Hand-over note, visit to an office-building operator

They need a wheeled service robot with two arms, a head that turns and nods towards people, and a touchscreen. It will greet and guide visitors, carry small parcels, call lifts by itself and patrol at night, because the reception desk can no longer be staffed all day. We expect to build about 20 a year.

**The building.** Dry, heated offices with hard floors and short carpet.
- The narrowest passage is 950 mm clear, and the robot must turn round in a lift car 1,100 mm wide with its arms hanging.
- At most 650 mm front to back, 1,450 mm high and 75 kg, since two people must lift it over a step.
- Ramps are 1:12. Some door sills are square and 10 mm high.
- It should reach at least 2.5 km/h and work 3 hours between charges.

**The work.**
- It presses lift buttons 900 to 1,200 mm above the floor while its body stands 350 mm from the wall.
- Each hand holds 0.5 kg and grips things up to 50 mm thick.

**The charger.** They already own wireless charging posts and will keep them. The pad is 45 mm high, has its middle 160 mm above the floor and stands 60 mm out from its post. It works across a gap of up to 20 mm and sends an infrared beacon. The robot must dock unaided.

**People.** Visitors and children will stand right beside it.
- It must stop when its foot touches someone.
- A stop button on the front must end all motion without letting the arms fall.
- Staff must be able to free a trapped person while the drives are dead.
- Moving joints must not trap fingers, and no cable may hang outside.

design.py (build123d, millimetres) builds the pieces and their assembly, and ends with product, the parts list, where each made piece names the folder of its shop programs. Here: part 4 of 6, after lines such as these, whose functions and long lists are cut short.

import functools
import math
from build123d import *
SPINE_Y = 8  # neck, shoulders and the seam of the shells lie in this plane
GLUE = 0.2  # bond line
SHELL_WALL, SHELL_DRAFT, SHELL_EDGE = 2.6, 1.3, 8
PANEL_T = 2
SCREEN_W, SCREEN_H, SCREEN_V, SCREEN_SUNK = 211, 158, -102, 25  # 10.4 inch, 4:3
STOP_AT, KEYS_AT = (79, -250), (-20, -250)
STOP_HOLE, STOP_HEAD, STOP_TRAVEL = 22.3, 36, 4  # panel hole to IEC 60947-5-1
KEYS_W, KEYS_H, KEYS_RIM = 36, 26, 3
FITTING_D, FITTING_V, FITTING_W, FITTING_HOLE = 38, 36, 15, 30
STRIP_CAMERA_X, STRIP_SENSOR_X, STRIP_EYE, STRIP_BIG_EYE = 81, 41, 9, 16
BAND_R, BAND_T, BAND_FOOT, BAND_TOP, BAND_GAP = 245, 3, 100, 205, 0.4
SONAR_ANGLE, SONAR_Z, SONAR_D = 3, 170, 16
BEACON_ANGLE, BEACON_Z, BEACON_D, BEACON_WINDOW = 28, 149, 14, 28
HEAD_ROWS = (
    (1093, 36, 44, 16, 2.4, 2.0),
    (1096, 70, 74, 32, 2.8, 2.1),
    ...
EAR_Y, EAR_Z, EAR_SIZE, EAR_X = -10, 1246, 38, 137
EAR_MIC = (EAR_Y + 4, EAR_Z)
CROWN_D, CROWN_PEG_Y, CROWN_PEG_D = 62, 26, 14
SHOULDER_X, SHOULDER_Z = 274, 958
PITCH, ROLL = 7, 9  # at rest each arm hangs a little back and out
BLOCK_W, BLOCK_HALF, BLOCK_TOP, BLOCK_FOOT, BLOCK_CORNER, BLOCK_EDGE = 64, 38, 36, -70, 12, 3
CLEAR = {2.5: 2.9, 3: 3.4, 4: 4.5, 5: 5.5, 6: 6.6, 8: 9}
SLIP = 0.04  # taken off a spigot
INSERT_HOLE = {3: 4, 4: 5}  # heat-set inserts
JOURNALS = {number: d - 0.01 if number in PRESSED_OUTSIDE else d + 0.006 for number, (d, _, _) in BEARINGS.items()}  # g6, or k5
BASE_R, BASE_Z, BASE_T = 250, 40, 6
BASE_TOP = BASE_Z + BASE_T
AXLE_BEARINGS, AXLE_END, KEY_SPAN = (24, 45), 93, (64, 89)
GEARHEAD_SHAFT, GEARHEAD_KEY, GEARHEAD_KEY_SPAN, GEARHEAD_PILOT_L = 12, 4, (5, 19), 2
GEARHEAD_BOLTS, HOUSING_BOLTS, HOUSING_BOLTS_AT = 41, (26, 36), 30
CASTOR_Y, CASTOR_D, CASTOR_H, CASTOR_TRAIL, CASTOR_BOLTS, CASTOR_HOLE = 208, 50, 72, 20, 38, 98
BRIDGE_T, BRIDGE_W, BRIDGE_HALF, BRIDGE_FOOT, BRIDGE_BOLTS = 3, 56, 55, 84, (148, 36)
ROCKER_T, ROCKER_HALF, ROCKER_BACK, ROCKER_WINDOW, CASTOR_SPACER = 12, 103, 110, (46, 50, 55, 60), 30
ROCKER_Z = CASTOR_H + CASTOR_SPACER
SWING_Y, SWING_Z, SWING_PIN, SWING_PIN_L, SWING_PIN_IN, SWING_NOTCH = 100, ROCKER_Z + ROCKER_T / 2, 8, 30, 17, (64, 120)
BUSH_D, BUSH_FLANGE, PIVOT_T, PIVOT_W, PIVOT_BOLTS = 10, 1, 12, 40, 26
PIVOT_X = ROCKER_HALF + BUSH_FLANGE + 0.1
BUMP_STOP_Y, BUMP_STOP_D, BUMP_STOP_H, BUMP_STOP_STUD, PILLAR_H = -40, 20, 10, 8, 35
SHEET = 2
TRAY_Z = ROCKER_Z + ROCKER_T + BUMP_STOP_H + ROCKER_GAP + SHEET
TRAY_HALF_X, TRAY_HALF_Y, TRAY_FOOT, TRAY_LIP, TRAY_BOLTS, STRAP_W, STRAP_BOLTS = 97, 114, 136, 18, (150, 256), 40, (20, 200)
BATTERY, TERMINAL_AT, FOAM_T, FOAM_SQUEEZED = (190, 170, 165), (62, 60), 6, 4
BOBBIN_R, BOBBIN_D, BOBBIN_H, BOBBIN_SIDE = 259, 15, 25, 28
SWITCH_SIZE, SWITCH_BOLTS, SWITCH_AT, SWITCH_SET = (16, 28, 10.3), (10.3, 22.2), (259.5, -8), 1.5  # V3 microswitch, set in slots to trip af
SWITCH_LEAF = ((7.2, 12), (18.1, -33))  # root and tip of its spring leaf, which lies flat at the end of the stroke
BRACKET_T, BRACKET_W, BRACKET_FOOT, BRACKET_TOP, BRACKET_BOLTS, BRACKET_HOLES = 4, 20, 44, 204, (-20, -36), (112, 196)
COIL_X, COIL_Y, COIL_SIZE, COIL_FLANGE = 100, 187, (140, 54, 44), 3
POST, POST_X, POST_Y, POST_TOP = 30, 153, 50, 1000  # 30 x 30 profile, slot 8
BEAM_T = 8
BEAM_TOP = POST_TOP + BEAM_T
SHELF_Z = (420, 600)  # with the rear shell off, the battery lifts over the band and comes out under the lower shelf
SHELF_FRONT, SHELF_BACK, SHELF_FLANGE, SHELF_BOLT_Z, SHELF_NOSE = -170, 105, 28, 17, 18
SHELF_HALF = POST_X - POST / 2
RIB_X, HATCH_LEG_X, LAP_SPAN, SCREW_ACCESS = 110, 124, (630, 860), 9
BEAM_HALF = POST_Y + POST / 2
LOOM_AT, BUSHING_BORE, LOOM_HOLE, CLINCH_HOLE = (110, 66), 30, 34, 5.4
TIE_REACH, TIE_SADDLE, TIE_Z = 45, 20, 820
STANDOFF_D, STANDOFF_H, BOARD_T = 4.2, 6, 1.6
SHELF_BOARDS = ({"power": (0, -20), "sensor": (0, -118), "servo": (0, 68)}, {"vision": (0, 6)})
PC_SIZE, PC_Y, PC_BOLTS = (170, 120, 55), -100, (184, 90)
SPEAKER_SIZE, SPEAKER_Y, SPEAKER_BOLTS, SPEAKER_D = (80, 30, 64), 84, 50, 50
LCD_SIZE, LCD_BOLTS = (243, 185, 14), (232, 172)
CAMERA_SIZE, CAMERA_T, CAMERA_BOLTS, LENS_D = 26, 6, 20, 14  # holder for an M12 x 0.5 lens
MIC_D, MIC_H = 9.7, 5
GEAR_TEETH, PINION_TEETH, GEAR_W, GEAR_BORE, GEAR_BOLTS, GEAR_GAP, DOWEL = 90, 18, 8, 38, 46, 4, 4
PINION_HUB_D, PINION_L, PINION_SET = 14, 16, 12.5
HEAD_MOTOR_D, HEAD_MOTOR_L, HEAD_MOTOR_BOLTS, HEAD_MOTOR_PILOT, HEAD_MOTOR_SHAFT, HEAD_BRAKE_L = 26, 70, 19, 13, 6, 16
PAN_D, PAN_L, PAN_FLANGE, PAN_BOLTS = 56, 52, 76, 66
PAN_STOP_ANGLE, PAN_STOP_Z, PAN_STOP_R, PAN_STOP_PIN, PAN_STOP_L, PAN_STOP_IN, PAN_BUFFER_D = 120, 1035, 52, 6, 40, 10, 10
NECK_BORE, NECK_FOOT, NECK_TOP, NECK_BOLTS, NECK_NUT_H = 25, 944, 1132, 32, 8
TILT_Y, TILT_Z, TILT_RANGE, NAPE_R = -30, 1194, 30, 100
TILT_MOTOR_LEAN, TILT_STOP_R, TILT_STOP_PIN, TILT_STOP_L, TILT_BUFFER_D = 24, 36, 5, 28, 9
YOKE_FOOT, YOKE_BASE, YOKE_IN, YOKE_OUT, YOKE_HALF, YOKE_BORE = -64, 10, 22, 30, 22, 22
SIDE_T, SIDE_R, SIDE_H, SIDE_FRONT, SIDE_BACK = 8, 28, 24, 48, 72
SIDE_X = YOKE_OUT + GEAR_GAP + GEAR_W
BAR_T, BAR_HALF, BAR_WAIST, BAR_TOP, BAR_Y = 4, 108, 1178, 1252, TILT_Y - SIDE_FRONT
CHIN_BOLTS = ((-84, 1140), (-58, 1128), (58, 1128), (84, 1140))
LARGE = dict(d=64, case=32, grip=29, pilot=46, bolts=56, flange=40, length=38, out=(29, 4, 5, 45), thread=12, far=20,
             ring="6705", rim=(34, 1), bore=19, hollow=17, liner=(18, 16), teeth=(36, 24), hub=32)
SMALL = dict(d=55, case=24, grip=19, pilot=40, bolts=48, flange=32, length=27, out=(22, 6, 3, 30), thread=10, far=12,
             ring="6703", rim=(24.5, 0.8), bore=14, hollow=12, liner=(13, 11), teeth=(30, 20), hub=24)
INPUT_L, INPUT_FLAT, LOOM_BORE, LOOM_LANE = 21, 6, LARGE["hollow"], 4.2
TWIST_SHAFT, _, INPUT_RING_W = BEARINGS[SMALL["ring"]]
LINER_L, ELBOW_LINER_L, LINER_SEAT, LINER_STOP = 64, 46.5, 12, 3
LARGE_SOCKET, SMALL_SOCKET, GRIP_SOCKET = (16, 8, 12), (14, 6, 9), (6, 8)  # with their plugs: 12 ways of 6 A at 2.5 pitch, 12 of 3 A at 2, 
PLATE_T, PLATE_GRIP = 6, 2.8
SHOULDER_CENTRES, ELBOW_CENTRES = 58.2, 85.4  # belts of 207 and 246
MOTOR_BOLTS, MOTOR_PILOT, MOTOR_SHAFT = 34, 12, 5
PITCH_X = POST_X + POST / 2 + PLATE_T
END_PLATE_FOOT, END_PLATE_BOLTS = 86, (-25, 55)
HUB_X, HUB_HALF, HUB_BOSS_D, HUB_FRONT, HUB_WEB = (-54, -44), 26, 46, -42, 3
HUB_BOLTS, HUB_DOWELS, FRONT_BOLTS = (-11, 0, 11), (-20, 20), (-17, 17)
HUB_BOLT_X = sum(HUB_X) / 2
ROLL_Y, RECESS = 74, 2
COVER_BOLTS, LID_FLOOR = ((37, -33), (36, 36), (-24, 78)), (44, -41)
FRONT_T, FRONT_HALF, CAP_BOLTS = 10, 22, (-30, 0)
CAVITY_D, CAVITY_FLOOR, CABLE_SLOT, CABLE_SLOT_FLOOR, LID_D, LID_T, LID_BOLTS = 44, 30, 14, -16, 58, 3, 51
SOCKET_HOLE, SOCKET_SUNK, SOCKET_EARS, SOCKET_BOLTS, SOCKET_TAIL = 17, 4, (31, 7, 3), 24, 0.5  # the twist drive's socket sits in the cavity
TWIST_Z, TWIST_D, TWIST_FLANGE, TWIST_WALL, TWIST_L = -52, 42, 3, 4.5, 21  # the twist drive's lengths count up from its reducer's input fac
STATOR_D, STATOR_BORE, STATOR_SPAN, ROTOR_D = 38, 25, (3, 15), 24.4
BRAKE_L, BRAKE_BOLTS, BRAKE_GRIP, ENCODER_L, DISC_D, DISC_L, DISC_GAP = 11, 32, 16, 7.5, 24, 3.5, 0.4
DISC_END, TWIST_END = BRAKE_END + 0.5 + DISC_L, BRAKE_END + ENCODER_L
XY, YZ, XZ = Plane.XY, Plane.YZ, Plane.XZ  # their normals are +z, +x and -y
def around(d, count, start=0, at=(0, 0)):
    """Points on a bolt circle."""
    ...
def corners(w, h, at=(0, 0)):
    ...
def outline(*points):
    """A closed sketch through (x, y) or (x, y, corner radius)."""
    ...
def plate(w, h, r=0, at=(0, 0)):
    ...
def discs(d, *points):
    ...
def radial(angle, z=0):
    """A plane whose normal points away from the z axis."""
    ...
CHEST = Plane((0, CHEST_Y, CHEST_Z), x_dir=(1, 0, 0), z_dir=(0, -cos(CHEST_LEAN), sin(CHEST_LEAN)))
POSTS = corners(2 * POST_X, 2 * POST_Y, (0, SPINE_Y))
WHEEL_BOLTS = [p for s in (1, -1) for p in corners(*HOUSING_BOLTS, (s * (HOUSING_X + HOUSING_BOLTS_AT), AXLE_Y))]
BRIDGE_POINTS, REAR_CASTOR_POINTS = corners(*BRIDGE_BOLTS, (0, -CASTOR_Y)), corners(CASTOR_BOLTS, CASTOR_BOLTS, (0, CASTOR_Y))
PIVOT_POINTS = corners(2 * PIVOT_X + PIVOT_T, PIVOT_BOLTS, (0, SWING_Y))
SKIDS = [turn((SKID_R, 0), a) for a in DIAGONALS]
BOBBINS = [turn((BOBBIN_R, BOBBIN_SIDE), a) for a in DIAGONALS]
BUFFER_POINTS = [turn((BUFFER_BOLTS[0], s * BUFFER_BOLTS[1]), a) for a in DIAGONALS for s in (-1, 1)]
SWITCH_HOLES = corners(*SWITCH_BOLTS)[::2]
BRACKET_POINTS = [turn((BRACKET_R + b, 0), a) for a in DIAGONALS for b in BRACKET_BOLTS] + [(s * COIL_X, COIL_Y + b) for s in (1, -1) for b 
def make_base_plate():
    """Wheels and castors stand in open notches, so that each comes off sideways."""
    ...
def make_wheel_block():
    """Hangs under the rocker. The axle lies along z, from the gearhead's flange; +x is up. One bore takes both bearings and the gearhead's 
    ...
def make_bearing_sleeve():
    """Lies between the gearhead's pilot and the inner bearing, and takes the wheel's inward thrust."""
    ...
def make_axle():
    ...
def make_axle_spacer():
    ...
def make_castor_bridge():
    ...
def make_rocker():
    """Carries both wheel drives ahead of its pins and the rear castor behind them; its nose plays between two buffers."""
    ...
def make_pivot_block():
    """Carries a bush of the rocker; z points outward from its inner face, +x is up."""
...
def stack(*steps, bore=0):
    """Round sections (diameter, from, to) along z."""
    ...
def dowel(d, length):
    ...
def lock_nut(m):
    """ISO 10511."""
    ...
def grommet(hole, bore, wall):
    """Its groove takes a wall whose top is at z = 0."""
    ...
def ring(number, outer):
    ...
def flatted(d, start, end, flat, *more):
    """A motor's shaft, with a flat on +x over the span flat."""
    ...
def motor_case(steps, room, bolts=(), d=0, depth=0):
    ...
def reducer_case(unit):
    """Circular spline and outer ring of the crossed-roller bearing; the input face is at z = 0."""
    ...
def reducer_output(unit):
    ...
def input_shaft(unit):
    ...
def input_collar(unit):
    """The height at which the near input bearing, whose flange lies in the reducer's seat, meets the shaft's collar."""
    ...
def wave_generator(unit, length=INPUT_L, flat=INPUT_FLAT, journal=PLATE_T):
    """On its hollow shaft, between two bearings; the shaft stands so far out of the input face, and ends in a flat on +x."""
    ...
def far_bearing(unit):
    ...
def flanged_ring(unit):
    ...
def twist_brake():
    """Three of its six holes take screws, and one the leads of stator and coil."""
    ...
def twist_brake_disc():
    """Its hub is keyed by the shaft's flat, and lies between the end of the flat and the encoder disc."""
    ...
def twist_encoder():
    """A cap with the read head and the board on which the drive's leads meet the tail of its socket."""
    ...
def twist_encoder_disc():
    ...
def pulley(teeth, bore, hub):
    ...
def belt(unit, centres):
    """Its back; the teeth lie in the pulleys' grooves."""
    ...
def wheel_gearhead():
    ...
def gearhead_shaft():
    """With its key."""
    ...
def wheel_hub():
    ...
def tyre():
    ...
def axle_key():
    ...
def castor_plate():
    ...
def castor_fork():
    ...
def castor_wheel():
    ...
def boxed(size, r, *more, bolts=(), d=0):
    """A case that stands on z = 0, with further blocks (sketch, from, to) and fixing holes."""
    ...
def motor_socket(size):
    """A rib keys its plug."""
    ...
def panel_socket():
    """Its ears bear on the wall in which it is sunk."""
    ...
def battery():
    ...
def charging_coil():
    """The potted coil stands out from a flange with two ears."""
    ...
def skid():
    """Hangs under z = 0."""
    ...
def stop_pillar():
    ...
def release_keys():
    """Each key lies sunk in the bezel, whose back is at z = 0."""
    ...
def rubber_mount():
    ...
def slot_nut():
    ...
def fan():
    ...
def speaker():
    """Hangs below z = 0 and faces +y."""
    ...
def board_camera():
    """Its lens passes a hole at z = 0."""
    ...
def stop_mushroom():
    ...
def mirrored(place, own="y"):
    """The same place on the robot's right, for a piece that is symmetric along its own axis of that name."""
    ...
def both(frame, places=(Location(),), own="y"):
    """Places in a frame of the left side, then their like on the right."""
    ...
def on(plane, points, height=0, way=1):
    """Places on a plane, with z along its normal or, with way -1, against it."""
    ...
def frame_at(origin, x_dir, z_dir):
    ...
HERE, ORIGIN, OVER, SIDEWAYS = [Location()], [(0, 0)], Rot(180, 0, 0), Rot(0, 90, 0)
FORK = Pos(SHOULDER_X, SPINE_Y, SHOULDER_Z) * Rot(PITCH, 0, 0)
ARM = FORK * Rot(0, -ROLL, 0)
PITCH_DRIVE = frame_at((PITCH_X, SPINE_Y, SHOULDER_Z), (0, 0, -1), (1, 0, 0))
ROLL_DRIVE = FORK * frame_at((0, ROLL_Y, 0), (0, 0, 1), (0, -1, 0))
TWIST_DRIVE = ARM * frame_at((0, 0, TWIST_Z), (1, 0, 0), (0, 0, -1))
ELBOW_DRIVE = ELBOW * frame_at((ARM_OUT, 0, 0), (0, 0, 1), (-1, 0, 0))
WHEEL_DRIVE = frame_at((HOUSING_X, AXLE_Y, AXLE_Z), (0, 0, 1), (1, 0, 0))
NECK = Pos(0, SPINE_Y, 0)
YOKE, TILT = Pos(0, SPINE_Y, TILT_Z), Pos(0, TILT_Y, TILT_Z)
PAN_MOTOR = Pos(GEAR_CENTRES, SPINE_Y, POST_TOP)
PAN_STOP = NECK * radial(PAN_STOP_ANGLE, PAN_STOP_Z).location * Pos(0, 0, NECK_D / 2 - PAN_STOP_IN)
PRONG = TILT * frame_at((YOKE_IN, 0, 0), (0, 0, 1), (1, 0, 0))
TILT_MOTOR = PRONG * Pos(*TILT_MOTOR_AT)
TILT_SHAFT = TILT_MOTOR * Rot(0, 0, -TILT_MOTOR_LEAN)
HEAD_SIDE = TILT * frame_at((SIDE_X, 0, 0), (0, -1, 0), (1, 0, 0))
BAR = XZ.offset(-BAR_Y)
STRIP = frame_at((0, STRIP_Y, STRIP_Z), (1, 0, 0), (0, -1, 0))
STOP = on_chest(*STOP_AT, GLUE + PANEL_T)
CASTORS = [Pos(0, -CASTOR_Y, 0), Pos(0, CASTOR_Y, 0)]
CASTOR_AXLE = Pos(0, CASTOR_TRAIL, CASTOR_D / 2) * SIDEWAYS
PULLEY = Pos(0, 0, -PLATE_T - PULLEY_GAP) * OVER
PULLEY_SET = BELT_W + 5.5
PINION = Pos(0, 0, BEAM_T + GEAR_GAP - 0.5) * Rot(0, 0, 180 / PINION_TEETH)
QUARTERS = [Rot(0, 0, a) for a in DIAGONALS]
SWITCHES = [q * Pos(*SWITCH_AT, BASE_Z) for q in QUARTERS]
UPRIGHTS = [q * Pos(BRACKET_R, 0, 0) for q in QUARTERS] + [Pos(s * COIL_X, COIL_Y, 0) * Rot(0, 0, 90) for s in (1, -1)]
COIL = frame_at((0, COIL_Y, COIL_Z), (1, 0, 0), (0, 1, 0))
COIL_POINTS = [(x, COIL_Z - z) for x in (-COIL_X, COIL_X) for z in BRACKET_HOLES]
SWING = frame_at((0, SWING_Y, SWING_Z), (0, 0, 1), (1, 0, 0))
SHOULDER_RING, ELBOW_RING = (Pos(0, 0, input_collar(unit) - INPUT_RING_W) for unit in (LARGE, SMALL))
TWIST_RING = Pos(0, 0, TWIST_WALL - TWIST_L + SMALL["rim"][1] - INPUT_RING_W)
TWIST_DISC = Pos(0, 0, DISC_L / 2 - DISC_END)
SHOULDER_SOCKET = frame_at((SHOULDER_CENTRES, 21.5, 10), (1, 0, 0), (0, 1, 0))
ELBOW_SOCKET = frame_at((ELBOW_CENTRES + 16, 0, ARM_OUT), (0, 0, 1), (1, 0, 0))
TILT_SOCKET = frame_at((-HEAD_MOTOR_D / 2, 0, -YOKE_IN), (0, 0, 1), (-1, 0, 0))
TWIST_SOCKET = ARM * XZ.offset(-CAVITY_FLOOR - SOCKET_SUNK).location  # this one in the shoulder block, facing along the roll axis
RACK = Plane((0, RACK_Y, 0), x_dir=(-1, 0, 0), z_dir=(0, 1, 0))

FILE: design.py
def shelf_boards(level, kind):
    return [Pos(*SHELF_BOARDS[level][kind], SHELF_Z[level] + STANDOFF_H)]


def post_faces(x, heights, way):
    """On the slots of the two left posts that face this way along x."""
    return [frame_at((x, SPINE_Y + s * POST_Y, z), (0, 0, 1), (way, 0, 0)) for z in heights for s in (-1, 1)]


PLACES, BODY_OF, STANDARD = {}, {}, {}


def fit(name, piece, places, body="frame"):
    """The copies of a piece; notes where they are and with which body they move."""
    PLACES[name], BODY_OF[name] = places, body
    return [place * piece for place in places]


def screws(name, size, places, body="frame"):
    STANDARD[name] = size
    return fit(name, screw(size), places, body)


if __name__ == "__main__":
    gear, pinion, camera, microphone = make_head_gear(), make_head_pinion(), board_camera(), stack((MIC_D, 0, MIC_H))
    head_motor = motor_case(((HEAD_MOTOR_PILOT - SLIP, 0, 2), (HEAD_MOTOR_D, 10 - HEAD_MOTOR_L, 0)), ((HEAD_MOTOR_SHAFT + 0.1, -8, 2),), around(HEAD_MOTOR_BOLTS, 4, 45), 3, -6)
    head_encoder, head_shaft = stack((24, -HEAD_MOTOR_L, 10 - HEAD_MOTOR_L)), flatted(HEAD_MOTOR_SHAFT, -7.9, 27, (14, 27))
    flat_motor = motor_case(((MOTOR_PILOT - SLIP, -2, 0), (43, 0, 17)), ((MOTOR_SHAFT + 0.1, -2, 3), (24.4, 3, 14)), around(MOTOR_BOLTS, 4), 3, 6)
    flat_rotor, brake, flat_encoder = flatted(MOTOR_SHAFT, -INPUT_L, 4, (-INPUT_L, -13), (24, 3.1, 13.9)), stack((39, 17, 27)), stack((30, 27, 31))
    large_outer, large_inner, small_outer, small_inner = flanged_ring(LARGE), ring(LARGE["ring"], False), flanged_ring(SMALL), ring(SMALL["ring"], False)
    receiver = boxed((BEACON_D + 1, BEACON_WINDOW, 1), BEACON_D / 2, (discs(BEACON_D), -10, 0))
    large_socket, small_socket, standoff = motor_socket(LARGE_SOCKET), motor_socket(SMALL_SOCKET), stack((STANDOFF_D, 0, STANDOFF_H + SHEET), bore=3)
    clinch_nut, bushing, insert = stack((CLINCH_HOLE, -0.9, 0), (7.9, 0, 2), bore=4), grommet(LOOM_HOLE, BUSHING_BORE, SHEET), stack((INSERT_HOLE[3], -6, 0), bore=3)
    washer, tie_post, buffer = stack((7, 0, 0.5), bore=3.2), make_tie_post(), stack((BUMP_STOP_D, 0, BUMP_STOP_H), (5, -BUMP_STOP_STUD, 0))
    bumper_switch = boxed(SWITCH_SIZE, 2, (outline(*SWITCH_LEAF, *[(x - 0.6, y) for x, y in SWITCH_LEAF[::-1]]), 3, 7), bolts=SWITCH_HOLES, d=3.1)
    shoulder_pulleys, elbow_pulleys = ((pulley(unit["teeth"][0], input_shaft(unit), unit["hub"]), pulley(unit["teeth"][1], MOTOR_SHAFT, 14)) for unit in (LARGE, SMALL))

    assembly = Compound(children=[
        # Chassis
        *fit("Base plate", make_base_plate(), HERE),  # Base plate
        *fit("Wheel block", make_wheel_block(), both(WHEEL_DRIVE), "rocker"),  # Wheel block
        *fit("Wheel bearing outer", ring("6002", True), both(WHEEL_DRIVE, [Pos(0, 0, z) for z in AXLE_BEARINGS]), "rocker"),  # Wheel bearing outer
        *fit("Wheel bearing inner", ring("6002", False), both(WHEEL_DRIVE, [Pos(0, 0, z) for z in AXLE_BEARINGS]), "wheel"),  # Wheel bearing inner
        *fit("Axle spacer", make_axle_spacer(), both(WHEEL_DRIVE, [Pos(0, 0, AXLE_BEARINGS[0] + 9)]), "wheel"),  # Axle spacer
        *fit("Bearing sleeve", make_bearing_sleeve(), both(WHEEL_DRIVE, [Pos(0, 0, GEARHEAD_PILOT_L + 0.1)]), "rocker"),  # Bearing sleeve
        *fit("Axle", make_axle(), both(WHEEL_DRIVE), "wheel"),  # Axle
        *fit("Axle key", axle_key(), both(WHEEL_DRIVE), "wheel"),  # Axle key
        *fit("Wheel hub", wheel_hub(), both(WHEEL_DRIVE), "wheel"),  # Wheel hub
        *fit("Tyre", tyre(), both(WHEEL_DRIVE), "wheel"),  # Tyre
        *fit("Wheel washer", stack((22, 0, 2), bore=6.6), both(WHEEL_DRIVE, [Pos(0, 0, AXLE_END + 0.5)]), "wheel"),  # Wheel washer
        *screws("Wheel screw", "ISO4762 M6x12", both(WHEEL_DRIVE, [Pos(0, 0, AXLE_END + 2.5)]), "wheel"),  # Wheel screw
        *fit("Wheel gearhead", wheel_gearhead(), both(WHEEL_DRIVE), "rocker"),  # Wheel gearhead
        *fit("Wheel motor", stack((40, -90, -48)), both(WHEEL_DRIVE), "rocker"),  # Wheel motor
        *fit("Wheel brake", stack((42, -106, -90)), both(WHEEL_DRIVE), "rocker"),  # Wheel brake
        *fit("Wheel encoder", stack((34, -116, -106)), both(WHEEL_DRIVE), "rocker"),  # Wheel encoder
        *fit("Wheel gearhead shaft", gearhead_shaft(), both(WHEEL_DRIVE), "wheel"),  # Wheel gearhead shaft
        *screws("Gearhead screw", "ISO4762 M4x12", both(WHEEL_DRIVE, on(XY, corners(GEARHEAD_BOLTS, GEARHEAD_BOLTS), -6, -1)), "rocker"),  # Gearhead screw
        *screws("Wheel block screw", "ISO4762 M6x20", on(XY, WHEEL_BOLTS, ROCKER_Z + ROCKER_T), "rocker"),  # Wheel block screw
        *fit("Castor bridge", make_castor_bridge(), [CASTORS[0]]),  # Castor bridge
        *fit("Front castor plate", castor_plate(), [CASTORS[0]]),  # Front castor plate
        *fit("Front castor fork", castor_fork(), [CASTORS[0]], "front castor"),  # Front castor fork
        *fit("Front castor wheel", castor_wheel(), [CASTORS[0] * CASTOR_AXLE], "front castor wheel"),  # Front castor wheel
        *fit("Rear castor plate", castor_plate(), [CASTORS[1]], "rocker"),  # Rear castor plate
        *fit("Rear castor fork", castor_fork(), [CASTORS[1]], "rear castor"),  # Rear castor fork
        *fit("Rear castor wheel", castor_wheel(), [CASTORS[1] * CASTOR_AXLE], "rear castor wheel"),  # Rear castor wheel
        *screws("Castor screw", "ISO4762 M5x16", [CASTORS[0] * p for p in on(XY, corners(CASTOR_BOLTS, CASTOR_BOLTS), CASTOR_H - 3, -1)]),  # Castor screw
        *fit("Castor nut", lock_nut(5), [CASTORS[0] * p for p in on(XY, corners(CASTOR_BOLTS, CASTOR_BOLTS), CASTOR_H + BRIDGE_T)]),  # Castor nut
        *screws("Bridge screw", "ISO4762 M5x8", on(XY, BRIDGE_POINTS, BASE_TOP + BRIDGE_T)),  # Bridge screw
        *fit("Rocker", make_rocker(), HERE, "rocker"),  # Rocker
        *fit("Castor spacer", stack((10, 0, CASTOR_SPACER), bore=5.3), on(XY, REAR_CASTOR_POINTS, CASTOR_H), "rocker"),  # Castor spacer
        *screws("Rear castor screw", "ISO4762 M5x45", on(XY, REAR_CASTOR_POINTS, CASTOR_H - 3, -1), "rocker"),  # Rear castor screw
        *fit("Rocker pin", dowel(SWING_PIN, SWING_PIN_L), both(SWING, [Pos(0, 0, ROCKER_HALF - SWING_PIN_IN)]), "rocker"),  # Rocker pin
        *fit("Pivot block", make_pivot_block(), both(SWING, [Pos(0, 0, PIVOT_X)])),  # Pivot block
        *fit("Pivot bush", stack((BUSH_D + 0.04, 0, PIVOT_T), (BUSH_D + 5, -BUSH_FLANGE, 0), bore=SWING_PIN + 0.05), both(SWING, [Pos(0, 0, PIVOT_X)])),  # Pivot bush
        *screws("Pivot block screw", "ISO4762 M6x20", on(XY, PIVOT_POINTS, BASE_Z, -1)),  # Pivot block screw
        *fit("Bump stop", buffer, on(XY, [(0, BUMP_STOP_Y)], ROCKER_Z + ROCKER_T), "rocker"),  # Bump stop
        *fit("Stop pillar", stop_pillar(), on(XY, [(0, BUMP_STOP_Y)], BASE_TOP)),  # Stop pillar
        *fit("Droop stop", buffer, on(XY, [(0, BUMP_STOP_Y)], BASE_TOP + PILLAR_H)),  # Droop stop
        *fit("Battery tray", make_battery_tray(), HERE),  # Battery tray
        *fit("Tray clinch nut", clinch_nut, on(XY, corners(*STRAP_BOLTS), TRAY_Z - SHEET, -1)),  # Tray clinch nut
        *screws("Tray screw", "ISO4762 M5x8", on(XY, corners(*TRAY_BOLTS), BASE_TOP + SHEET)),  # Tray screw
        *fit("Battery", battery(), [Pos(0, 0, TRAY_Z)]),  # Battery
        *fit("Battery strap", make_battery_strap(), HERE),  # Battery strap
        *fit("Strap pad", boxed((STRAP_W - 4, BATTERY[1] - 30, FOAM_T), 0), [Pos(0, 0, TRAY_Z + BATTERY[2] + FOAM_SQUEEZED - FOAM_T)]),  # Strap pad
        *screws("Strap screw", "ISO4762 M4x6", on(XY, corners(*STRAP_BOLTS), TRAY_Z + SHEET)),  # Strap screw
        *fit("Upright", make_upright(), UPRIGHTS),  # Upright
        *screws("Upright screw", "ISO4762 M4x10", on(XY, BRACKET_POINTS, BASE_TOP + BRACKET_T)),  # Upright screw
        *fit("Charging coil", charging_coil(), [COIL]),  # Charging coil
        *screws("Coil screw", "ISO4762 M4x8", on(Plane(COIL), COIL_POINTS, COIL_FLANGE)),  # Coil screw
        *fit("Band", make_band(), HERE),  # Band
        *screws("Band screw", "ISO7380 M4x8", [p for a, z, _ in BAND_HOLES[:8] for p in on(radial(a, z), ORIGIN, BAND_R)]),  # Band screw
        *fit("Sonar", stack((SONAR_D, -12, 0), (SONAR_D - 4, 0, 0.5)), [p for a, z, _ in BAND_HOLES[8:10] for p in on(radial(a, z), ORIGIN, BAND_R)]),  # Sonar
        *fit("Beacon receiver", receiver, on(radial(*BAND_HOLES[10][:2]), ORIGIN, BAND_R + GLUE)),  # Beacon receiver
        *fit("Dock receiver", receiver, [p for a, z, _ in BAND_HOLES[11:] for p in on(radial(a, z), ORIGIN, BAND_R + GLUE)]),  # Dock receiver
        *fit("Bumper", make_bumper(), HERE),  # Bumper
        *fit("Bumper lug", make_bumper_lug(), QUARTERS),  # Bumper lug
        *fit("Lug insert", stack((INSERT_HOLE[4], -8, 0), bore=4), on(XY, BOBBINS, BASE_Z + BOBBIN_H, -1)),  # Lug insert
        *fit("Bumper mount", rubber_mount(), on(XY, BOBBINS, BASE_Z)),  # Bumper mount
        *fit("Bumper bracket", make_bumper_bracket(), QUARTERS),  # Bumper bracket
        *screws("Mount screw", "ISO4762 M4x8", on(XY, BOBBINS, BASE_Z - BRIDGE_T, -1)),  # Mount screw
        *fit("Bumper switch", bumper_switch, SWITCHES),  # Bumper switch
        *screws("Switch screw", "ISO4762 M3x20", [s * p for s in SWITCHES for p in on(XY, SWITCH_HOLES, SWITCH_SIZE[2])]),  # Switch screw
        *fit("Switch nut", lock_nut(3), [s * p for s in SWITCHES for p in on(XY, SWITCH_HOLES, -BRIDGE_T, -1)]),  # Switch nut

        *screws("Bracket screw", "ISO4762 M5x8", on(XY, BUFFER_POINTS, BASE_Z - BRIDGE_T, -1)),  # Bracket screw
        *fit("Skid", skid(), on(XY, SKIDS, BASE_Z - BRIDGE_T)),  # Skid
        # Frame and electronics
        *fit("Post", make_post(), on(XY, POSTS)),  # Post
        *screws("Post foot screw", "ISO4762 M8x20", on(XY, POSTS, BASE_Z, -1)),  # Post foot screw
        *fit("Lower slot nut", slot_nut(), both(Pos(), post_faces(SHELF_HALF, [SHELF_Z[0] + SHELF_BOLT_Z], -1))),  # Lower slot nut
        *fit("Lower shelf", make_lower_shelf(), [Pos(0, 0, SHELF_Z[0])]),  # Lower shelf
        *screws("Lower shelf screw", "ISO4762 M5x10", both(Pos(), post_faces(SHELF_HALF - SHEET, [SHELF_Z[0] + SHELF_BOLT_Z], -1))),  # Lower shelf screw
        *fit("Lower clinch nut", clinch_nut, on(XZ, REAR_BOLTS[:2], SHEET - SHELF_BACK)),  # Lower clinch nut
        *fit("Upper clinch nut", clinch_nut, on(XZ, REAR_BOLTS[2:], SHEET - SHELF_BACK) + on(XY, PC_POINTS, SHELF_Z[1] - SHEET, -1)),  # Upper clinch nut
        *fit("Lower bushing", bushing, on(XY, LOOM_POINTS, SHELF_Z[0])),  # Lower bushing
        *fit("Upper bushing", bushing, on(XY, LOOM_POINTS, SHELF_Z[1])),  # Upper bushing
        *fit("Lower standoff", standoff, on(XY, shelf_posts(0), SHELF_Z[0] - SHEET)),  # Lower standoff
        *screws("Lower board screw", "ISO4762 M3x6", on(XY, shelf_posts(0), SHELF_Z[0] + STANDOFF_H + BOARD_T)),  # Lower board screw
        *fit("Upper slot nut", slot_nut(), both(Pos(), post_faces(SHELF_HALF, [SHELF_Z[1] + SHELF_BOLT_Z], -1))),  # Upper slot nut
        *fit("Upper shelf", make_upper_shelf(), [Pos(0, 0, SHELF_Z[1])]),  # Upper shelf
        *screws("Upper shelf screw", "ISO4762 M5x10", both(Pos(), post_faces(SHELF_HALF - SHEET, [SHELF_Z[1] + SHELF_BOLT_Z], -1))),  # Upper shelf screw
        *fit("Upper standoff", standoff, on(XY, shelf_posts(1), SHELF_Z[1] - SHEET)),  # Upper standoff
        *screws("Upper board screw", "ISO4762 M3x6", on(XY, shelf_posts(1), SHELF_Z[1] + STANDOFF_H + BOARD_T)),  # Upper board screw
        *fit("Power board", make_power_board(), shelf_boards(0, "power")),  # Power board
        *fit("Sensor board", make_sensor_board(), shelf_boards(0, "sensor")),  # Sensor board
        *fit("Vision board", make_vision_board(), shelf_boards(1, "vision")),  # Vision board
        *fit("Wheel servo board", make_servo_board(), shelf_boards(0, "servo")),  # Wheel servo board
        *fit("Rack slot nut", slot_nut(), [p * Rot(0, 0, 90) for p in on(RACK, RACK_POINTS)]),  # Rack slot nut
        *fit("Drive rack", make_drive_rack(), [RACK.location]),  # Drive rack
        *screws("Rack screw", "ISO4762 M5x10", on(RACK, RACK_POINTS, SHEET)),  # Rack screw
        *fit("Rack standoff", standoff, on(RACK, RACK_POSTS)),  # Rack standoff
        *fit("Servo board", make_servo_board(), on(RACK, RACK_BOARDS, SHEET + STANDOFF_H)),  # Servo board
        *screws("Rack board screw", "ISO4762 M3x6", on(RACK, RACK_POSTS, SHEET + STANDOFF_H + BOARD_T)),  # Rack board screw
        *fit("Neck tie post", tie_post, [p * Rot(0, 0, 90) for p in on(RACK, [(0, TIE_Z)], 0, -1)]),  # Neck tie post
        *screws("Neck tie screw", "TAPPING 4.2x13", on(RACK, [(0, TIE_Z)], SHEET)),  # Neck tie screw
        *fit("Fan", fan(), on(XY, FANS, SHELF_Z[0])),  # Fan
        *screws("Fan screw", "TAPPING 4.2x13", on(XY, FAN_POINTS, SHELF_Z[0] - SHEET, -1)),  # Fan screw
        *fit("Computer", boxed(PC_SIZE, 4, (plate(PC_BOLTS[0] + 12, PC_BOLTS[1] + 16, 4), 0, 2), *[(plate(3, PC_SIZE[1], 0, (12 * k, 0)), 0, PC_SIZE[2] + 8) for k in range(-6, 7)],
                                 bolts=corners(*PC_BOLTS), d=CLEAR[4]), [Pos(0, PC_Y, SHELF_Z[1])]),  # Computer
        *screws("Computer screw", "ISO4762 M4x8", on(XY, PC_POINTS, SHELF_Z[1] + 2)),  # Computer screw
        *fit("Speaker", speaker(), [Pos(0, SPEAKER_Y, SHELF_Z[1] - SHEET)]),  # Speaker
        *screws("Speaker screw", "ISO4762 M4x8", on(XY, SPEAKER_POINTS, SHELF_Z[1])),  # Speaker screw
        *fit("Arm tie post", tie_post, [p * Rot(0, 0, 90) for p in on(XY, ARM_TIE_POINTS, SHELF_Z[1])]),  # Arm tie post
        *screws("Arm tie screw", "TAPPING 4.2x13", on(XY, ARM_TIE_POINTS, SHELF_Z[1] - SHEET, -1)),  # Arm tie screw
        *fit("Shoulder beam", make_shoulder_beam(), [NECK]),  # Shoulder beam
        *screws("Post top screw", "ISO4762 M8x20", on(XY, POSTS, BEAM_TOP)),  # Post top screw
        *fit("Beam slot nut", slot_nut(), both(Pos(), post_faces(PITCH_X - PLATE_T, [SHOULDER_Z - x for x in END_PLATE_BOLTS], 1))),  # Beam slot nut
        *fit("Beam end", make_beam_end(), both(PITCH_DRIVE)),  # Beam end
        *screws("Beam end screw", "ISO4762 M5x12", both(PITCH_DRIVE, on(XY, END_PLATE_POINTS))),  # Beam end screw
        # Body covers
        *fit("Front shell", make_front_shell(), HERE),  # Front shell
        *fit("Chest panel", make_chest_panel(), HERE),  # Chest panel
        *fit("Bezel", make_bezel(), HERE),  # Bezel
        *fit("Touchscreen", boxed(LCD_SIZE, 2, bolts=corners(*LCD_BOLTS), d=3.3), on(CHEST, [(0, SCREEN_V)], -SCREEN_SUNK, -1)),  # Touchscreen
        *screws("Screen screw", "TAPPING 2.9x22", on(CHEST, corners(*LCD_BOLTS, (0, SCREEN_V)), -SCREEN_SUNK - LCD_SIZE[2], -1)),  # Screen screw
        *fit("Stop switch", motor_case(((29, 0, 8), (22, -38, 0)), ((12, -5 - STOP_TRAVEL, 8),)), [STOP]),  # Stop switch
        *fit("Stop button", stop_mushroom(), [STOP], "stop button"),  # Stop button
        *fit("Stop nut", stack((29, -5, 0), bore=22), [STOP * Pos(0, 0, -SHELL_WALL - GLUE - PANEL_T - 0.12)]),  # Stop nut
        *fit("Start keys", boxed((KEYS_W + 2 * KEYS_RIM, KEYS_H + 2 * KEYS_RIM, 1.2), 5, (plate(KEYS_W - 0.6, KEYS_H - 0.4, 4), -14, 0), *[(plate(KEYS_W - 4, 8, 3, (0, s * 8)), 0, 4) for s in (-1, 1)]), [on_chest(*KEYS_AT, GLUE + PANEL_T)]),  # Start keys
        *fit("Deck fitting", make_deck_fitting(), on(CHEST, [(0, FITTING_V)], FITTING_W)),  # Deck fitting
        *fit("Deck microphone", microphone, on(CHEST, [(0, FITTING_V)], FITTING_W + MIC_H - 18, -1)),  # Deck microphone
        *fit("Front rib", make_front_rib(), HERE),  # Front rib
        *fit("Front top rib", make_front_top_rib(), HERE),  # Front top rib
        *screws("Front top screw", "TAPPING 4.2x19", on(Plane(NECK), FRONT_TOP_BOLTS, POST_TOP, -1)),  # Front top screw
        *fit("Hatch frame", make_hatch_frame(), HERE),  # Hatch frame
        *fit("Left lap", make_left_lap(), HERE),  # Left lap
        *fit("Right lap", make_right_lap(), [mirrored(Pos())]),  # Right lap
        *screws("Front shell screw", "TAPPING 4.2x13", on(XZ, HATCH_LEGS + [(s * RIB_X, SHELF_Z[1] - SHEET - SHELF_BOLT_Z) for s in (-1, 1)], -SHELF_FRONT - SHEET, -1)),  # Front shell screw
        *fit("Hatch", make_hatch(), HERE),  # Hatch
        *fit("Sensor strip", make_sensor_strip(), [STRIP]),  # Sensor strip
        *fit("Strip camera", camera, on(Plane(STRIP), [(s * STRIP_CAMERA_X, 0) for s in (-1, 1)], -24)),  # Strip camera
        *fit("Proximity sensor", stack((18, -28, 0)), on(Plane(STRIP), [(s * STRIP_SENSOR_X, 0) for s in (-1, 1)], -1.5)),  # Proximity sensor
        *fit("Hatch insert", insert, on(XZ, HATCH_BOLTS, HATCH_SEAT - 3)),  # Hatch insert
        *screws("Hatch screw", "ISO4762 M3x10", on(XZ, HATCH_BOLTS, HATCH_SEAT)),  # Hatch screw
        *fit("Rear shell", make_rear_shell(), HERE),  # Rear shell
        *fit("Lower rear rib", make_lower_rear_rib(), HERE),  # Lower rear rib
        *fit("Upper rear rib", make_upper_rear_rib(), HERE),  # Upper rear rib
        *screws("Rear shell screw", "ISO4762 M4x10", on(XZ, REAR_BOLTS, -SHELF_BACK - 5, -1)),  # Rear shell screw
        *fit("Rear top rib", make_rear_top_rib(), HERE),  # Rear top rib
        *screws("Rear top screw", "ISO4762 M4x16", on(XZ, REAR_TOP_BOLTS, -SPINE_Y - BEAM_HALF - 5, -1)),  # Rear top screw
        *fit("Release keys", release_keys(), on(BACK, ORIGIN, GLUE)),  # Release keys
        # Neck and head
        *fit("Pan housing", make_pan_housing(), [NECK * Pos(0, 0, BEAM_TOP)]),  # Pan housing
        *screws("Pan housing screw", "ISO4762 M4x12", on(XY, around(PAN_BOLTS, 4, 45, (0, SPINE_Y)), POST_TOP - 6, -1)),  # Pan housing screw
        *fit("Neck bearing outer", ring("6807", True), [NECK * Pos(0, 0, BEAM_TOP - z) for z in (7, PAN_L)]),  # Neck bearing outer
        *fit("Neck bearing inner", ring("6807", False), [NECK * Pos(0, 0, BEAM_TOP - z) for z in (7, PAN_L)], "neck"),  # Neck bearing inner
        *fit("Neck spacer", make_neck_spacer(), [NECK * Pos(0, 0, BEAM_TOP - PAN_L + 7)], "neck"),  # Neck spacer
        *fit("Neck", make_neck(), [NECK], "neck"),  # Neck
        *fit("Neck nut", stack((48, -NECK_NUT_H, -1), (38.5, -1, 0), bore=35), [NECK * Pos(0, 0, BEAM_TOP - PAN_L)], "neck"),  # Neck nut
        *fit("Pan gear", gear, [NECK * Pos(0, 0, BEAM_TOP + GEAR_GAP)], "neck"),  # Pan gear
        *fit("Pan gear dowel", dowel(DOWEL, 12), on(Plane(NECK), around(GEAR_BOLTS, 1), BEAM_TOP + GEAR_GAP + GEAR_W - 6), "neck"),  # Pan gear dowel
        *fit("Pan gear washer", washer, on(Plane(NECK), around(GEAR_BOLTS, 4, 45), BEAM_TOP + GEAR_GAP, -1), "neck"),  # Pan gear washer
        *screws("Pan gear screw", "ISO7380 M3x16", on(Plane(NECK), around(GEAR_BOLTS, 4, 45), BEAM_TOP + GEAR_GAP - 0.5, -1), "neck"),  # Pan gear screw
        *fit("Pan stop pin", dowel(PAN_STOP_PIN, PAN_STOP_L), [PAN_STOP], "neck"),  # Pan stop pin
        *fit("Pan buffer", stack((PAN_BUFFER_D, -11, -1), bore=PAN_STOP_PIN), [PAN_STOP * Pos(0, 0, PAN_STOP_L)], "neck"),  # Pan buffer
        *fit("Pan end pin", dowel(PAN_STOP_PIN, PAN_STOP_L), on(Plane(NECK), PAN_END_PINS, POST_TOP)),  # Pan end pin
        *fit("Pan gearmotor", head_motor, [PAN_MOTOR]),  # Pan gearmotor
        *fit("Pan brake", stack((HEAD_MOTOR_D, -HEAD_BRAKE_L, 0)), [PAN_MOTOR * Pos(0, 0, 10 - HEAD_MOTOR_L)]),  # Pan brake
        *fit("Pan encoder", head_encoder, [PAN_MOTOR * Pos(0, 0, -HEAD_BRAKE_L)]),  # Pan encoder
        *fit("Pan gearmotor shaft", head_shaft, [PAN_MOTOR * Rot(0, 0, 180 / PINION_TEETH)], "pan pinion"),  # Pan gearmotor shaft
        *screws("Pan motor screw", "ISO4762 M3x12", on(Plane(PAN_MOTOR), around(HEAD_MOTOR_BOLTS, 4, 45), BEAM_T)),  # Pan motor screw
        *fit("Pan pinion", pinion, [PAN_MOTOR * PINION], "pan pinion"),  # Pan pinion
        *screws("Pan set screw", "ISO4026 M3x4", [PAN_MOTOR * PINION * p for p in on(YZ, [(0, PINION_SET)], 6.5)], "pan pinion"),  # Pan set screw
        *fit("Tilt gearmotor", head_motor, [TILT_MOTOR], "neck"),  # Tilt gearmotor
        *fit("Tilt brake", stack((HEAD_MOTOR_D, -HEAD_BRAKE_L, 0)), [TILT_MOTOR * Pos(0, 0, 10 - HEAD_MOTOR_L)], "neck"),  # Tilt brake
        *fit("Tilt encoder", head_encoder, [TILT_MOTOR * Pos(0, 0, -HEAD_BRAKE_L)], "neck"),  # Tilt encoder
        *fit("Tilt socket", small_socket, [TILT_MOTOR * TILT_SOCKET], "neck"),  # Tilt socket
        *fit("Tilt gearmotor shaft", head_shaft, [TILT_SHAFT * Rot(0, 0, 180 / PINION_TEETH)], "tilt pinion"),  # Tilt gearmotor shaft
        *screws("Tilt motor screw", "ISO4762 M3x12", on(Plane(TILT_MOTOR), around(HEAD_MOTOR_BOLTS, 4, 45), BEAM_T), "neck"),  # Tilt motor screw
        *fit("Tilt pinion", pinion, [TILT_SHAFT * PINION], "tilt pinion"),  # Tilt pinion
        *screws("Tilt set screw", "ISO4026 M3x4", [TILT_SHAFT * PINION * p for p in on(YZ, [(0, PINION_SET)], 6.5)], "tilt pinion"),  # Tilt set screw
        *fit("Yoke base", make_yoke_base(), [YOKE], "neck"),  # Yoke base
        *fit("Yoke bushing", grommet(YOKE_BORE, 19, YOKE_BASE - RECESS), [YOKE * Pos(0, 0, YOKE_FOOT + YOKE_BASE)], "neck"),  # Yoke bushing
        *fit("Motor prong", make_motor_prong(), [PRONG], "neck"),  # Motor prong
        *fit("Idle prong", make_idle_prong(), [mirrored(PRONG)], "neck"),  # Idle prong
        *screws("Prong screw", "ISO10642 M3x16", both(YOKE, on(YZ, PRONG_BOLTS, YOKE_OUT)), "neck"),  # Prong screw
        *screws("Yoke screw", "ISO4762 M3x16", on(XY, around(NECK_BOLTS, 4, 45, (0, SPINE_Y)), TILT_Z + YOKE_FOOT + YOKE_BASE), "neck"),  # Yoke screw
        *fit("Tilt pin", make_tilt_pin(), both(HEAD_SIDE, [Pos(0, 0, YOKE_OUT - SIDE_X)]), "neck"),  # Tilt pin
        *fit("Tilt bearing outer", ring("688", True), both(HEAD_SIDE, [Pos(0, 0, -GEAR_W)]), "head"),  # Tilt bearing outer
        *fit("Tilt bearing inner", ring("688", False), both(HEAD_SIDE, [Pos(0, 0, -GEAR_W)]), "neck"),  # Tilt bearing inner
        *fit("Head side", make_head_side(), both(HEAD_SIDE), "head"),  # Head side
        *fit("Tilt stop pin", dowel(TILT_STOP_PIN, TILT_STOP_L), [mirrored(HEAD_SIDE) * Pos(-TILT_STOP_R, 0, SIDE_T - TILT_STOP_L)], "head"),  # Tilt stop pin
        *fit("Tilt buffer", stack((TILT_BUFFER_D, 1, 11), bore=TILT_STOP_PIN), [mirrored(HEAD_SIDE) * Pos(-TILT_STOP_R, 0, SIDE_T - TILT_STOP_L)], "head"),  # Tilt buffer
        *fit("Tilt gear", gear, [HEAD_SIDE * Pos(0, 0, -GEAR_W) * Rot(0, 0, 90)], "head"),  # Tilt gear
        *fit("Tilt gear dowel", dowel(DOWEL, 12), on(Plane(HEAD_SIDE), around(GEAR_BOLTS, 1, 90), -6), "head"),  # Tilt gear dowel
        *fit("Tilt gear washer", washer, on(Plane(HEAD_SIDE), around(GEAR_BOLTS, 4, 45), -GEAR_W, -1), "head"),  # Tilt gear washer
        *screws("Tilt gear screw", "ISO7380 M3x16", on(Plane(HEAD_SIDE), around(GEAR_BOLTS, 4, 45), -GEAR_W - 0.5, -1), "head"),  # Tilt gear screw
        *fit("Camera bar", make_camera_bar(), [BAR.location], "head"),  # Camera bar
        *screws("Bar screw", "ISO4762 M3x10", on(BAR, BAR_BOLTS, BAR_T), "head"),  # Bar screw
        *fit("Head camera", camera, on(BAR, BAR_EYES), "head"),  # Head camera
        *screws("Camera screw", "ISO4762 M2.5x10", on(BAR, EYE_BOLTS, -CAMERA_T, -1), "head"),  # Camera screw
        *fit("Head front", make_head_front(), HERE, "head"),  # Head front
        *fit("Visor", make_visor(), HERE, "head"),  # Visor
        *fit("Face insert", make_face_insert(), HERE, "head"),  # Face insert
        *fit("Head back", make_head_back(), HERE, "head"),  # Head back
        *fit("Crown", make_crown(), [NECK], "head"),  # Crown
        *fit("Ear microphone", microphone, both(Pos(), on(YZ, [EAR_MIC], EAR_X - 1.5, -1)), "head"),  # Ear microphone
        *fit("Crown microphone", microphone, on(XY, [(0, CROWN_PEG_Y)], HEAD_ROWS[-1][0] + GLUE, -1), "head"),  # Crown microphone
        *screws("Chin screw", "TAPPING 2.9x13", on(BAR, CHIN_BOLTS, 0, -1), "head"),  # Chin screw
        *screws("Head back screw", "ISO4762 M3x25", on(XZ, HEAD_BACK_BOLTS, -HEAD_BACK_SEAT, -1), "head"),  # Head back screw
        # Pitch drive
        *fit("Pitch reducer", reducer_case(LARGE), both(PITCH_DRIVE)),  # Pitch reducer
        *fit("Pitch reducer flange", reducer_output(LARGE), both(PITCH_DRIVE, [Rot(0, 0, PITCH)]), "fork"),  # Pitch reducer flange
        *fit("Pitch wave generator", wave_generator(LARGE), both(PITCH_DRIVE), "pitch input"),  # Pitch wave generator
        *fit("Pitch far bearing", far_bearing(LARGE), both(PITCH_DRIVE), "fork"),  # Pitch far bearing
        *fit("Pitch input bearing outer", large_outer, both(PITCH_DRIVE, [SHOULDER_RING])),  # Pitch input bearing outer
        *fit("Pitch input bearing inner", large_inner, both(PITCH_DRIVE, [SHOULDER_RING]), "pitch input"),  # Pitch input bearing inner
        *fit("Pitch socket", large_socket, both(PITCH_DRIVE, [SHOULDER_SOCKET])),  # Pitch socket
        *fit("Pitch guard tube", make_pitch_guard_tube(), both(PITCH_DRIVE, [Pos(0, 0, LARGE["length"] - LINER_STOP)]), "fork"),  # Pitch guard tube
        *screws("Pitch reducer screw", "ISO4762 M3x35", both(PITCH_DRIVE, on(XY, around(LARGE["bolts"], 6), LARGE["grip"]))),  # Pitch reducer screw
        *fit("Pitch motor", flat_motor, both(PITCH_DRIVE, [Pos(SHOULDER_CENTRES, 0, 0)])),  # Pitch motor
        *fit("Pitch brake", brake, both(PITCH_DRIVE, [Pos(SHOULDER_CENTRES, 0, 0)])),  # Pitch brake
        *fit("Pitch encoder", flat_encoder, both(PITCH_DRIVE, [Pos(SHOULDER_CENTRES, 0, 0)])),  # Pitch encoder
        *fit("Pitch rotor", flat_rotor, both(PITCH_DRIVE, [Pos(SHOULDER_CENTRES, 0, 0)]), "pitch rotor"),  # Pitch rotor
        *screws("Pitch motor screw", "ISO4762 M3x10", both(PITCH_DRIVE, on(XY, around(MOTOR_BOLTS, 4, 0, (SHOULDER_CENTRES, 0)), -PLATE_T, -1))),  # Pitch motor screw
        *fit("Pitch large pulley", shoulder_pulleys[0], both(PITCH_DRIVE, [PULLEY]), "pitch input"),  # Pitch large pulley
        *fit("Pitch small pulley", shoulder_pulleys[1], both(PITCH_DRIVE, [Pos(SHOULDER_CENTRES, 0, 0) * PULLEY]), "pitch rotor"),  # Pitch small pulley
        *screws("Pitch input set screw", "ISO4026 M3x4", both(PITCH_DRIVE * PULLEY, on(YZ, [(0, PULLEY_SET)], input_shaft(LARGE) / 2 + 3.5)), "pitch input"),  # Pitch input set screw
        *screws("Pitch rotor set screw", "ISO4026 M3x4", both(PITCH_DRIVE * Pos(SHOULDER_CENTRES, 0, 0) * PULLEY, on(YZ, [(0, PULLEY_SET)], MOTOR_SHAFT / 2 + 3.5)), "pitch rotor"),  # Pitch rotor set screw
        *fit("Pitch belt", belt(LARGE, SHOULDER_CENTRES), both(PITCH_DRIVE)),  # Pitch belt
        # Roll drive
        *fit("Roll reducer", reducer_case(LARGE), both(ROLL_DRIVE), "fork"),  # Roll reducer
        *fit("Roll reducer flange", reducer_output(LARGE), both(ROLL_DRIVE, [Rot(0, 0, ROLL)]), "block"),  # Roll reducer flange
        *fit("Roll wave generator", wave_generator(LARGE), both(ROLL_DRIVE), "roll input"),  # Roll wave generator
        *fit("Roll far bearing", far_bearing(LARGE), both(ROLL_DRIVE), "block"),  # Roll far bearing
        *fit("Roll input bearing outer", large_outer, both(ROLL_DRIVE, [SHOULDER_RING]), "fork"),  # Roll input bearing outer
        *fit("Roll input bearing inner", large_inner, both(ROLL_DRIVE, [SHOULDER_RING]), "roll input"),  # Roll input bearing inner
        *fit("Roll socket", large_socket, both(ROLL_DRIVE, [SHOULDER_SOCKET]), "fork"),  # Roll socket
        *screws("Roll reducer screw", "ISO4762 M3x35", both(ROLL_DRIVE, on(XY, around(LARGE["bolts"], 6), LARGE["grip"])), "fork"),  # Roll reducer screw
        *fit("Roll motor", flat_motor, both(ROLL_DRIVE, [Pos(SHOULDER_CENTRES, 0, 0)]), "fork"),  # Roll motor
        *fit("Roll brake", brake, both(ROLL_DRIVE, [Pos(SHOULDER_CENTRES, 0, 0)]), "fork"),  # Roll brake
        *fit("Roll encoder", flat_encoder, both(ROLL_DRIVE, [Pos(SHOULDER_CENTRES, 0, 0)]), "fork"),  # Roll encoder
        *fit("Roll rotor", flat_rotor, both(ROLL_DRIVE, [Pos(SHOULDER_CENTRES, 0, 0)]), "roll rotor"),  # Roll rotor
        *screws("Roll motor screw", "ISO4762 M3x10", both(ROLL_DRIVE, on(XY, around(MOTOR_BOLTS, 4, 0, (SHOULDER_CENTRES, 0)), -PLATE_T, -1)), "fork"),  # Roll motor screw
        *fit("Roll large pulley", shoulder_pulleys[0], both(ROLL_DRIVE, [PULLEY]), "roll input"),  # Roll large pulley
        *fit("Roll small pulley", shoulder_pulleys[1], both(ROLL_DRIVE, [Pos(SHOULDER_CENTRES, 0, 0) * PULLEY]), "roll rotor"),  # Roll small pulley
        *screws("Roll input set screw", "ISO4026 M3x4", both(ROLL_DRIVE * PULLEY, on(YZ, [(0, PULLEY_SET)], input_shaft(LARGE) / 2 + 3.5)), "roll input"),  # Roll input set screw
        *screws("Roll rotor set screw", "ISO4026 M3x4", both(ROLL_DRIVE * Pos(SHOULDER_CENTRES, 0, 0) * PULLEY, on(YZ, [(0, PULLEY_SET)], MOTOR_SHAFT / 2 + 3.5)), "roll rotor"),  # Roll rotor set screw
        *fit("Roll belt", belt(LARGE, SHOULDER_CENTRES), both(ROLL_DRIVE), "fork"),  # Roll belt
        # Twist drive
        *fit("Twist reducer", reducer_case(SMALL), both(TWIST_DRIVE), "block"),  # Twist reducer
        *fit("Twist reducer flange", reducer_output(SMALL), both(TWIST_DRIVE), "upper arm"),  # Twist reducer flange
        *fit("Twist wave generator", wave_generator(SMALL, DISC_END, DISC_END - TWIST_L - 0.5, TWIST_L - 1), both(TWIST_DRIVE), "twist input"),  # Twist wave generator
        *fit("Twist far bearing", far_bearing(SMALL), both(TWIST_DRIVE), "upper arm"),  # Twist far bearing

        *fit("Twist input bearing outer", small_outer, both(TWIST_DRIVE, [TWIST_RING]), "block"),  # Twist input bearing outer
        *fit("Twist input bearing inner", small_inner, both(TWIST_DRIVE, [TWIST_RING]), "twist input"),  # Twist input bearing inner
        *fit("Twist socket", panel_socket(), both(TWIST_SOCKET), "block"),  # Twist socket
        *screws("Twist socket screw", "ISO4762 M3x8", both(TWIST_SOCKET, on(XY, SOCKET_POINTS, SOCKET_SUNK + SOCKET_EARS[2])), "block"),  # Twist socket screw
        *fit("Twist guard tube", make_twist_guard_tube(), both(TWIST_DRIVE, [Pos(0, 0, SMALL["length"] - LINER_STOP)]), "upper arm"),  # Twist guard tube
        *screws("Twist reducer screw", "ISO4762 M3x30", both(TWIST_DRIVE, on(XY, around(SMALL["bolts"], 6), SMALL["grip"])), "block"),  # Twist reducer screw
        *fit("Twist housing", make_twist_housing(), both(TWIST_DRIVE), "block"),  # Twist housing
        *fit("Twist stator", stack((STATOR_D - 0.06, -STATOR_SPAN[1], -STATOR_SPAN[0]), bore=STATOR_BORE), both(TWIST_DRIVE), "block"),  # Twist stator
        *fit("Twist rotor", stack((ROTOR_D, -STATOR_SPAN[1], -STATOR_SPAN[0]), (TWIST_SHAFT + 1.8, TWIST_RING.position.Z + INPUT_RING_W, input_collar(SMALL)), bore=JOURNALS[SMALL["ring"]] + SLIP), both(TWIST_DRIVE), "twist input"),  # Twist rotor
        *fit("Twist brake", twist_brake(), both(TWIST_DRIVE), "block"),  # Twist brake
        *fit("Twist brake disc", twist_brake_disc(), both(TWIST_DRIVE), "twist input"),  # Twist brake disc
        *fit("Twist encoder", twist_encoder(), both(TWIST_DRIVE), "block"),  # Twist encoder
        *fit("Twist encoder disc", twist_encoder_disc(), both(TWIST_DRIVE, [TWIST_DISC]), "twist input"),  # Twist encoder disc
        *screws("Twist set screw", "ISO4026 M2x4", both(TWIST_DRIVE * TWIST_DISC, on(YZ, ORIGIN, TWIST_SHAFT / 2 + 3.5)), "twist input"),  # Twist set screw
        *screws("Twist brake screw", "ISO4762 M2.5x20", both(TWIST_DRIVE, on(XY, around(BRAKE_BOLTS, 3), -TWIST_L - BRAKE_GRIP, -1)), "block"),  # Twist brake screw
        # Elbow drive
        *fit("Elbow reducer", reducer_case(SMALL), both(ELBOW_DRIVE), "upper arm"),  # Elbow reducer
        *fit("Elbow reducer flange", reducer_output(SMALL), both(ELBOW_DRIVE), "forearm"),  # Elbow reducer flange
        *fit("Elbow wave generator", wave_generator(SMALL), both(ELBOW_DRIVE), "elbow input"),  # Elbow wave generator
        *fit("Elbow far bearing", far_bearing(SMALL), both(ELBOW_DRIVE), "forearm"),  # Elbow far bearing
        *fit("Elbow input bearing outer", small_outer, both(ELBOW_DRIVE, [ELBOW_RING]), "upper arm"),  # Elbow input bearing outer
        *fit("Elbow input bearing inner", small_inner, both(ELBOW_DRIVE, [ELBOW_RING]), "elbow input"),  # Elbow input bearing inner
        *fit("Elbow socket", small_socket, both(ELBOW_DRIVE, [ELBOW_SOCKET]), "upper arm"),  # Elbow socket
        *fit("Elbow guard tube", make_elbow_guard_tube(), both(ELBOW_DRIVE, [Pos(0, 0, SMALL["length"] - LINER_STOP)]), "forearm"),  # Elbow guard tube
        *screws("Elbow reducer screw", "ISO4762 M3x25", both(ELBOW_DRIVE, on(XY, around(SMALL["bolts"], 6), SMALL["grip"])), "upper arm"),  # Elbow reducer screw
        *fit("Elbow motor", motor_case(((MOTOR_PILOT - SLIP, -2, 0), (40, 0, 6), (32, 6, 32)), ((MOTOR_SHAFT + 0.1, -2, 8), (14.4, 8, 29)), around(MOTOR_BOLTS, 4), 3, 6), both(ELBOW_DRIVE, [Pos(ELBOW_CENTRES, 0, 0)]), "upper arm"),  # Elbow motor
        *fit("Elbow brake", stack((32, 32, 45)), both(ELBOW_DRIVE, [Pos(ELBOW_CENTRES, 0, 0)]), "upper arm"),  # Elbow brake
        *fit("Elbow encoder", stack((26, 45, 55)), both(ELBOW_DRIVE, [Pos(ELBOW_CENTRES, 0, 0)]), "upper arm"),  # Elbow encoder
        *fit("Elbow rotor", flatted(MOTOR_SHAFT, -INPUT_L, 9, (-INPUT_L, -13), (14, 8.1, 28.9)), both(ELBOW_DRIVE, [Pos(ELBOW_CENTRES, 0, 0)]), "elbow rotor"),  # Elbow rotor
        *screws("Elbow motor screw", "ISO4762 M3x10", both(ELBOW_DRIVE, on(XY, around(MOTOR_BOLTS, 4, 0, (ELBOW_CENTRES, 0)), -PLATE_T, -1)), "upper arm"),  # Elbow motor screw
        *fit("Elbow large pulley", elbow_pulleys[0], both(ELBOW_DRIVE, [PULLEY]), "elbow input"),  # Elbow large pulley
        *fit("Elbow small pulley", elbow_pulleys[1], both(ELBOW_DRIVE, [Pos(ELBOW_CENTRES, 0, 0) * PULLEY]), "elbow rotor"),  # Elbow small pulley
        *screws("Elbow input set screw", "ISO4026 M3x4", both(ELBOW_DRIVE * PULLEY, on(YZ, [(0, PULLEY_SET)], input_shaft(SMALL) / 2 + 3.5)), "elbow input"),  # Elbow input set screw
        *screws("Elbow rotor set screw", "ISO4026 M3x4", both(ELBOW_DRIVE * Pos(ELBOW_CENTRES, 0, 0) * PULLEY, on(YZ, [(0, PULLEY_SET)], MOTOR_SHAFT / 2 + 3.5)), "elbow rotor"),  # Elbow rotor set screw
        *fit("Elbow belt", belt(SMALL, ELBOW_CENTRES), both(ELBOW_DRIVE), "upper arm"),  # Elbow belt
        # Shoulders
        *fit("Hub", make_hub(), both(FORK, own="z"), "fork"),  # Hub
        *screws("Hub screw", "ISO4762 M5x20", both(FORK, on(YZ, out_bolts(LARGE), HUB_X[1] - 5.2)), "fork"),  # Hub screw
        *fit("Hub dowel", dowel(DOWEL, 16), both(FORK, on(XZ, [(HUB_BOLT_X, z) for z in HUB_DOWELS], -ROLL_Y - PLATE_T)), "fork"),  # Hub dowel
        *fit("Rear cheek", make_rear_cheek(), [ROLL_DRIVE], "left fork"),  # Rear cheek
        *fit("Right rear cheek", make_right_rear_cheek(), [mirrored(ROLL_DRIVE)], "right fork"),  # Right rear cheek
        *screws("Rear cheek screw", "ISO4762 M4x16", both(FORK, on(XZ, [(HUB_BOLT_X, z) for z in HUB_BOLTS], -ROLL_Y - PLATE_T, -1)), "fork"),  # Rear cheek screw
        *fit("Left hood", make_left_hood(), [FORK], "left fork"),  # Left hood
        *fit("Right hood", make_right_hood(), [mirrored(FORK)], "right fork"),  # Right hood
        *fit("Left hood lid", make_left_hood_lid(), [FORK], "left fork"),  # Left hood lid
        *fit("Right hood lid", make_right_hood_lid(), [mirrored(FORK)], "right fork"),  # Right hood lid
        *fit("Hood insert", insert, both(FORK, on(XZ, COVER_BOLTS, -ROLL_Y, -1)), "fork"),  # Hood insert
        *screws("Lid screw", "ISO4762 M3x16", both(FORK, on(XZ, COVER_BOLTS, -ROLL_Y - PLATE_T - 2, -1)), "fork"),  # Lid screw
        *fit("Shoulder block", make_shoulder_block(), both(ARM, own="x"), "block"),  # Shoulder block
        *screws("Block screw", "ISO4762 M5x16", both(ARM, on(XZ, out_bolts(LARGE), -CAVITY_FLOOR)), "block"),  # Block screw
        *fit("Trunnion", make_trunnion(), both(ARM, on(XZ, ORIGIN, BLOCK_HALF)), "block"),  # Trunnion
        *screws("Trunnion screw", "ISO10642 M3x8", both(ARM, on(XZ, around(LID_BOLTS, 4, 45), BLOCK_HALF + LID_T)), "block"),  # Trunnion screw
        *fit("Roll bearing outer", ring("6901", True), both(FORK, on(XZ, ORIGIN, 1 - HUB_FRONT)), "fork"),  # Roll bearing outer
        *fit("Roll bearing inner", ring("6901", False), both(FORK, on(XZ, ORIGIN, 1 - HUB_FRONT)), "block"),  # Roll bearing inner
        *fit("Front cheek", make_front_cheek(), both(FORK, on(XZ, ORIGIN, -HUB_FRONT)), "fork"),  # Front cheek
        *screws("Front cheek screw", "ISO4762 M4x20", both(FORK, on(XZ, [(HUB_BOLT_X, z) for z in FRONT_BOLTS], FRONT_T - HUB_FRONT)), "fork"),  # Front cheek screw
        *fit("Left cheek cap", make_left_cheek_cap(), [FORK], "left fork"),  # Left cheek cap
